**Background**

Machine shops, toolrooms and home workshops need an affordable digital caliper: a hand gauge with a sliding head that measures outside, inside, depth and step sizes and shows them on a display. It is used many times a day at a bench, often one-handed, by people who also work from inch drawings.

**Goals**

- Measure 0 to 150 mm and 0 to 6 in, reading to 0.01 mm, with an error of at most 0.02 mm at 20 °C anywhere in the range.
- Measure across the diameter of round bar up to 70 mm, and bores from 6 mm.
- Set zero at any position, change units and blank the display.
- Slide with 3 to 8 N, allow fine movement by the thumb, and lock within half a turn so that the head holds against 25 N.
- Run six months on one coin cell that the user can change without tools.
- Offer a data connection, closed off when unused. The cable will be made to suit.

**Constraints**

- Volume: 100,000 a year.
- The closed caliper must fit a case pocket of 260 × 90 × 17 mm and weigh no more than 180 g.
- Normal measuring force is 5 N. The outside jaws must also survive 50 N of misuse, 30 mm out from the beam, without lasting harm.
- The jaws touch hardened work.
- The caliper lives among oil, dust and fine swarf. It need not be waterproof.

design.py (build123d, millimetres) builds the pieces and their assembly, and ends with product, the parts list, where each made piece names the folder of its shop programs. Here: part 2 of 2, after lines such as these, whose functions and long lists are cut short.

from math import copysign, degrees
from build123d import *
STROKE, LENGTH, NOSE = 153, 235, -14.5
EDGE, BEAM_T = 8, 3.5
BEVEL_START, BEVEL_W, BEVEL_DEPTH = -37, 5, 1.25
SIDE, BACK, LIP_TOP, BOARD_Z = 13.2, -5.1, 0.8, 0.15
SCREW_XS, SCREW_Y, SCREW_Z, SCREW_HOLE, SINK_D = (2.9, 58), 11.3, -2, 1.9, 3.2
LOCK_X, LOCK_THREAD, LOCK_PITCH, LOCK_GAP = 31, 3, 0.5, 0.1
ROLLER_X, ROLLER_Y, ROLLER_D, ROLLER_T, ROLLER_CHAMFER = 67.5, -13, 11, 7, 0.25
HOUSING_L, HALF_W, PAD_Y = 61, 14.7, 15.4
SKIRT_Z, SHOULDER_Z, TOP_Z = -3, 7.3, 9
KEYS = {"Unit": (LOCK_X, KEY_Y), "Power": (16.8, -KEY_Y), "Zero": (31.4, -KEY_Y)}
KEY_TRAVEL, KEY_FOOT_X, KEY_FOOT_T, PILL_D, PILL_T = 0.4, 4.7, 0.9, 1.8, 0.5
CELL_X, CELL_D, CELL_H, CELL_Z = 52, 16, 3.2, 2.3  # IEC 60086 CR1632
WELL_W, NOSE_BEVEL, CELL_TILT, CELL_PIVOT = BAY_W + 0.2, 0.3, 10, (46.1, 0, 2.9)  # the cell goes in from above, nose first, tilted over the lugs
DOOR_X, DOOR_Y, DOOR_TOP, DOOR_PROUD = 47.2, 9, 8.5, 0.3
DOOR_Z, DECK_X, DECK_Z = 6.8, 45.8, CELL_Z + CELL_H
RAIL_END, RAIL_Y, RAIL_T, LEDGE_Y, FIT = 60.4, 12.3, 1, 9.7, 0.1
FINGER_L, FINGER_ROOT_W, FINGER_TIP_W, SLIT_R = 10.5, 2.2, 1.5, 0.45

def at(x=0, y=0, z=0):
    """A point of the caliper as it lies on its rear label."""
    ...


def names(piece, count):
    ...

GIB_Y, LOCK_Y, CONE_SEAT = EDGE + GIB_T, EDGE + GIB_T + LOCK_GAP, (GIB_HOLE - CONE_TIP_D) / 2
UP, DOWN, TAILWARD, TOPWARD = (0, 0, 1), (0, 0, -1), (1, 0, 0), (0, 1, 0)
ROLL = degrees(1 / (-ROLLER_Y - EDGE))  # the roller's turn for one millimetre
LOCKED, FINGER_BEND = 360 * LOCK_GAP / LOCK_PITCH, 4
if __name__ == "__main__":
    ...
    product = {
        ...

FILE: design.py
        "joins": [
            ["Scale strip-1", "Beam-1", "glue"], ["Scale label-1", "Scale strip-1", "glue"], ["Rear label-1", "Slider-1", "glue"],
            ["Window-1", "Housing-1", "glue"], ["Display cushion-1", "Display-1", "glue"],
            *[[rivet, piece, "stake"] for rivet in names("Rivet", 2) for piece in ("Depth rod-1", "Slider-1")],
            ["Minus contact-1", "Circuit board-1", "solder"], ["Plus contact-1", "Circuit board-1", "solder"],
            *[[wiper, "Housing-1", "press"] for wiper in names("Wiper", 2)],
            ["Port cover-1", "Housing-1", "snap"],  # it pulls off again for the data plug
            *[[f"{name} key-1", f"Key pill-{i + 1}", "overmould"] for i, name in enumerate(KEYS)],
        ],
        "joints": [
            {"name": "slide", "type": "slide", "on": "beam", "moves": "head", "at": at(LOCK_X, 0, -BEAM_T / 2), "axis": TAILWARD, "range": [0, STROKE],
             "holds_by": ["Gib spring-1", "Beam-1"]},
            # the roller's neck floats in an open slot, toward and away from the beam
            {"name": "roller", "type": "hinge", "on": "head", "moves": "roller", "at": at(ROLLER_X, ROLLER_Y, -BEAM_T / 2), "axis": DOWN, "range": [0, ROLL * STROKE]},
            {"name": "lock", "type": "screw", "on": "head", "moves": "lock screw", "at": at(LOCK_X, SIDE, SCREW_Z), "axis": (0, -1, 0), "pitch": LOCK_PITCH,
             "range": [-360 * (SIDE - LOCK_Y + 0.2) / LOCK_PITCH, LOCKED], "comes_out": True},
            # nobody presses the door's fingers: a firm push cams their barbs out
            {"name": "door", "type": "slide", "on": "head", "moves": "door", "at": at(CELL_X, 0, DOOR_Z), "axis": TAILWARD, "range": [0, HOUSING_L + 1 - DOOR_X],
             "comes_out": True, "after": {"upper finger": FINGER_BEND, "lower finger": FINGER_BEND}, "holds_by": ["Battery door-1", "Housing-1"]},
            # only a key's cap and pill go down: its feet stay, and its webs fold and return it
            *[{"name": f"{name} key", "type": "slide", "on": "head", "moves": f"{name} key", "at": at(x, y, TOP_Z), "axis": DOWN, "range": [0, KEY_TRAVEL]}
              for name, (x, y) in KEYS.items()],
        ],
        "limbs": [{"name": name, "of": "Battery door-1", "at": at(DOOR_X + FINGER_L, side * (RAIL_Y - FINGER_ROOT_W / 2), DOOR_Z), "axis": (0, 0, side), "range": [0, FINGER_BEND],
                   "box": [(DOOR_X - 1, min(side * (LEDGE_Y + FIT), side * SIDE), DOOR_Z - 1), (DOOR_X + FINGER_L, max(side * (LEDGE_Y + FIT), side * SIDE), TOP_Z)]}
                  for name, side in (("upper finger", 1), ("lower finger", -1))],
        "stops": [
            {"joint": "door", "at": 0, "between": ["Battery door-1", "Housing-1"]},
            {"joint": "slide", "at": 0, "between": ["Slider-1", "Beam-1"]},
            {"joint": "slide", "at": STROKE, "between": ["Slider-1", "Rear stop plate-1"]},
            {"joint": "lock", "at": LOCKED, "between": ["Lock screw-1", "Gib spring-1"]},
            *[{"joint": f"{name} key", "at": KEY_TRAVEL, "between": [f"Key pill-{i + 1}", "Circuit board-1"]} for i, name in enumerate(KEYS)],
            # a key rests where its webs are unbent, with its feet under the housing's ribs
            *[{"joint": f"{name} key", "at": 0, "between": [f"{name} key-1", "Housing-1"]} for name in KEYS],
        ],
        # the thumb that turns the roller also presses it on the beam, and it slips when the jaws meet the work
        "couples": [{"follows": "slide", "drive": "roller", "friction": True, "between": ["Beam-1", "Thumb roller-1"]}],
        "order": [
            {"put": ["Beam-1"]},
            {"put": ["Scale strip-1"], "from": UP, "travel": 5},
            {"put": ["Scale label-1"], "from": UP, "travel": 5},
            {"group": "slider", "steps": [
                {"put": ["Slider-1"]},
                {"put": ["Depth rod-1"], "from": UP, "travel": 10},
                {"put": names("Rivet", 2), "from": DOWN, "travel": 10}]},
            # the rod's tip and the tail are lapped flush together once the slider is on the beam
            {"put": ["@slider"], "from": TAILWARD, "travel": 240},
            # the gib slides in, hole first, until it is flush with the slider; its screws are seated, then eased until 0.01 of play is left
            {"put": ["Gib spring-1"], "from": TAILWARD, "travel": 225},
            {"put": names("Gib screw", 2), "from": TOPWARD, "travel": 10},
            {"put": ["Lock screw-1"], "from": TOPWARD, "travel": 10},
            {"group": "roller", "steps": [{"put": ["Roller support-1"]}, {"put": ["Thumb roller-1"], "from": TOPWARD, "travel": 15}]},
            {"put": ["@roller"], "from": TAILWARD, "travel": 175},
            {"group": "board", "steps": [{"put": ["Circuit board-1"]}, {"put": ["Minus contact-1", "Plus contact-1"], "from": UP, "travel": 10}]},
            *[{"group": name, "steps": [{"put": [f"Key pill-{i + 1}"]}, {"put": [f"{name} key-1"], "from": UP, "travel": 5}]} for i, name in enumerate(KEYS)],
            {"group": "head", "steps": [
                {"put": ["Housing-1"]},
                {"put": ["Window-1"], "from": UP, "travel": 5},
                {"put": ["Display-1"], "from": DOWN, "travel": 15},
                {"put": ["Display connector-1", "Display cushion-1"], "from": DOWN, "travel": 15},
                *[{"put": [f"@{name}"], "from": DOWN, "travel": 15} for name in KEYS],
                {"put": ["@board"], "from": DOWN, "travel": 15},
                {"put": names("Board screw", 4), "from": DOWN, "travel": 10},
                {"put": names("Wiper", 2), "from": DOWN, "travel": 10}]},
            {"put": ["@head"], "from": UP, "travel": 15},
            {"put": names("Housing screw", 4), "from": DOWN, "travel": 15},
            {"put": ["Rear stop plate-1"], "from": DOWN, "travel": 5},
            {"put": ["Front stop plate-1"], "from": UP, "travel": 5},
            {"put": names("Stop screw", 2), "from": UP, "travel": 10},
            {"put": ["Rear label-1"], "from": DOWN, "travel": 5},
            {"put": ["Cell-1"], "turn": {"at": at(*CELL_PIVOT), "axis": (0, -1, 0), "angle": CELL_TILT},
             "from": tuple(Vector(TAILWARD).rotate(Axis.Y, -CELL_TILT)), "travel": 20},
            {"put": ["Battery door-1"], "from": TAILWARD, "travel": 16},
            {"put": ["Port cover-1"], "from": TOPWARD, "travel": 8},
        ],
        "show": [
            {"move": {"Power key": KEY_TRAVEL}, "seconds": 0.3}, {"move": {"Power key": 0, "Zero key": KEY_TRAVEL}, "seconds": 0.3}, {"move": {"Zero key": 0}, "seconds": 0.2},
            {"move": {"roller": ROLL * 150}, "seconds": 2}, {"move": {"roller": ROLL * 40}, "seconds": 1.4},
            {"move": {"lock": LOCKED}, "seconds": 0.5}, {"move": {"Unit key": KEY_TRAVEL}, "seconds": 0.3},
            {"move": {"Unit key": 0, "lock": 0}, "seconds": 0.5}, {"move": {"roller": 0}, "seconds": 0.8},
        ],
        "stands": False,
        "spec": {"size": [LENGTH, 78, 15], "grams": 160, "volts": 3,
                 "loads": [{"on": "Slider-1", "newtons": 50, "way": TAILWARD, "at": at(0, BEVEL_START, -BEAM_T / 2)}],
                 "work": [{"drive": "roller", "by": "finger", "out": "slide", "travel": 150, "newtons": 5}]},
    }
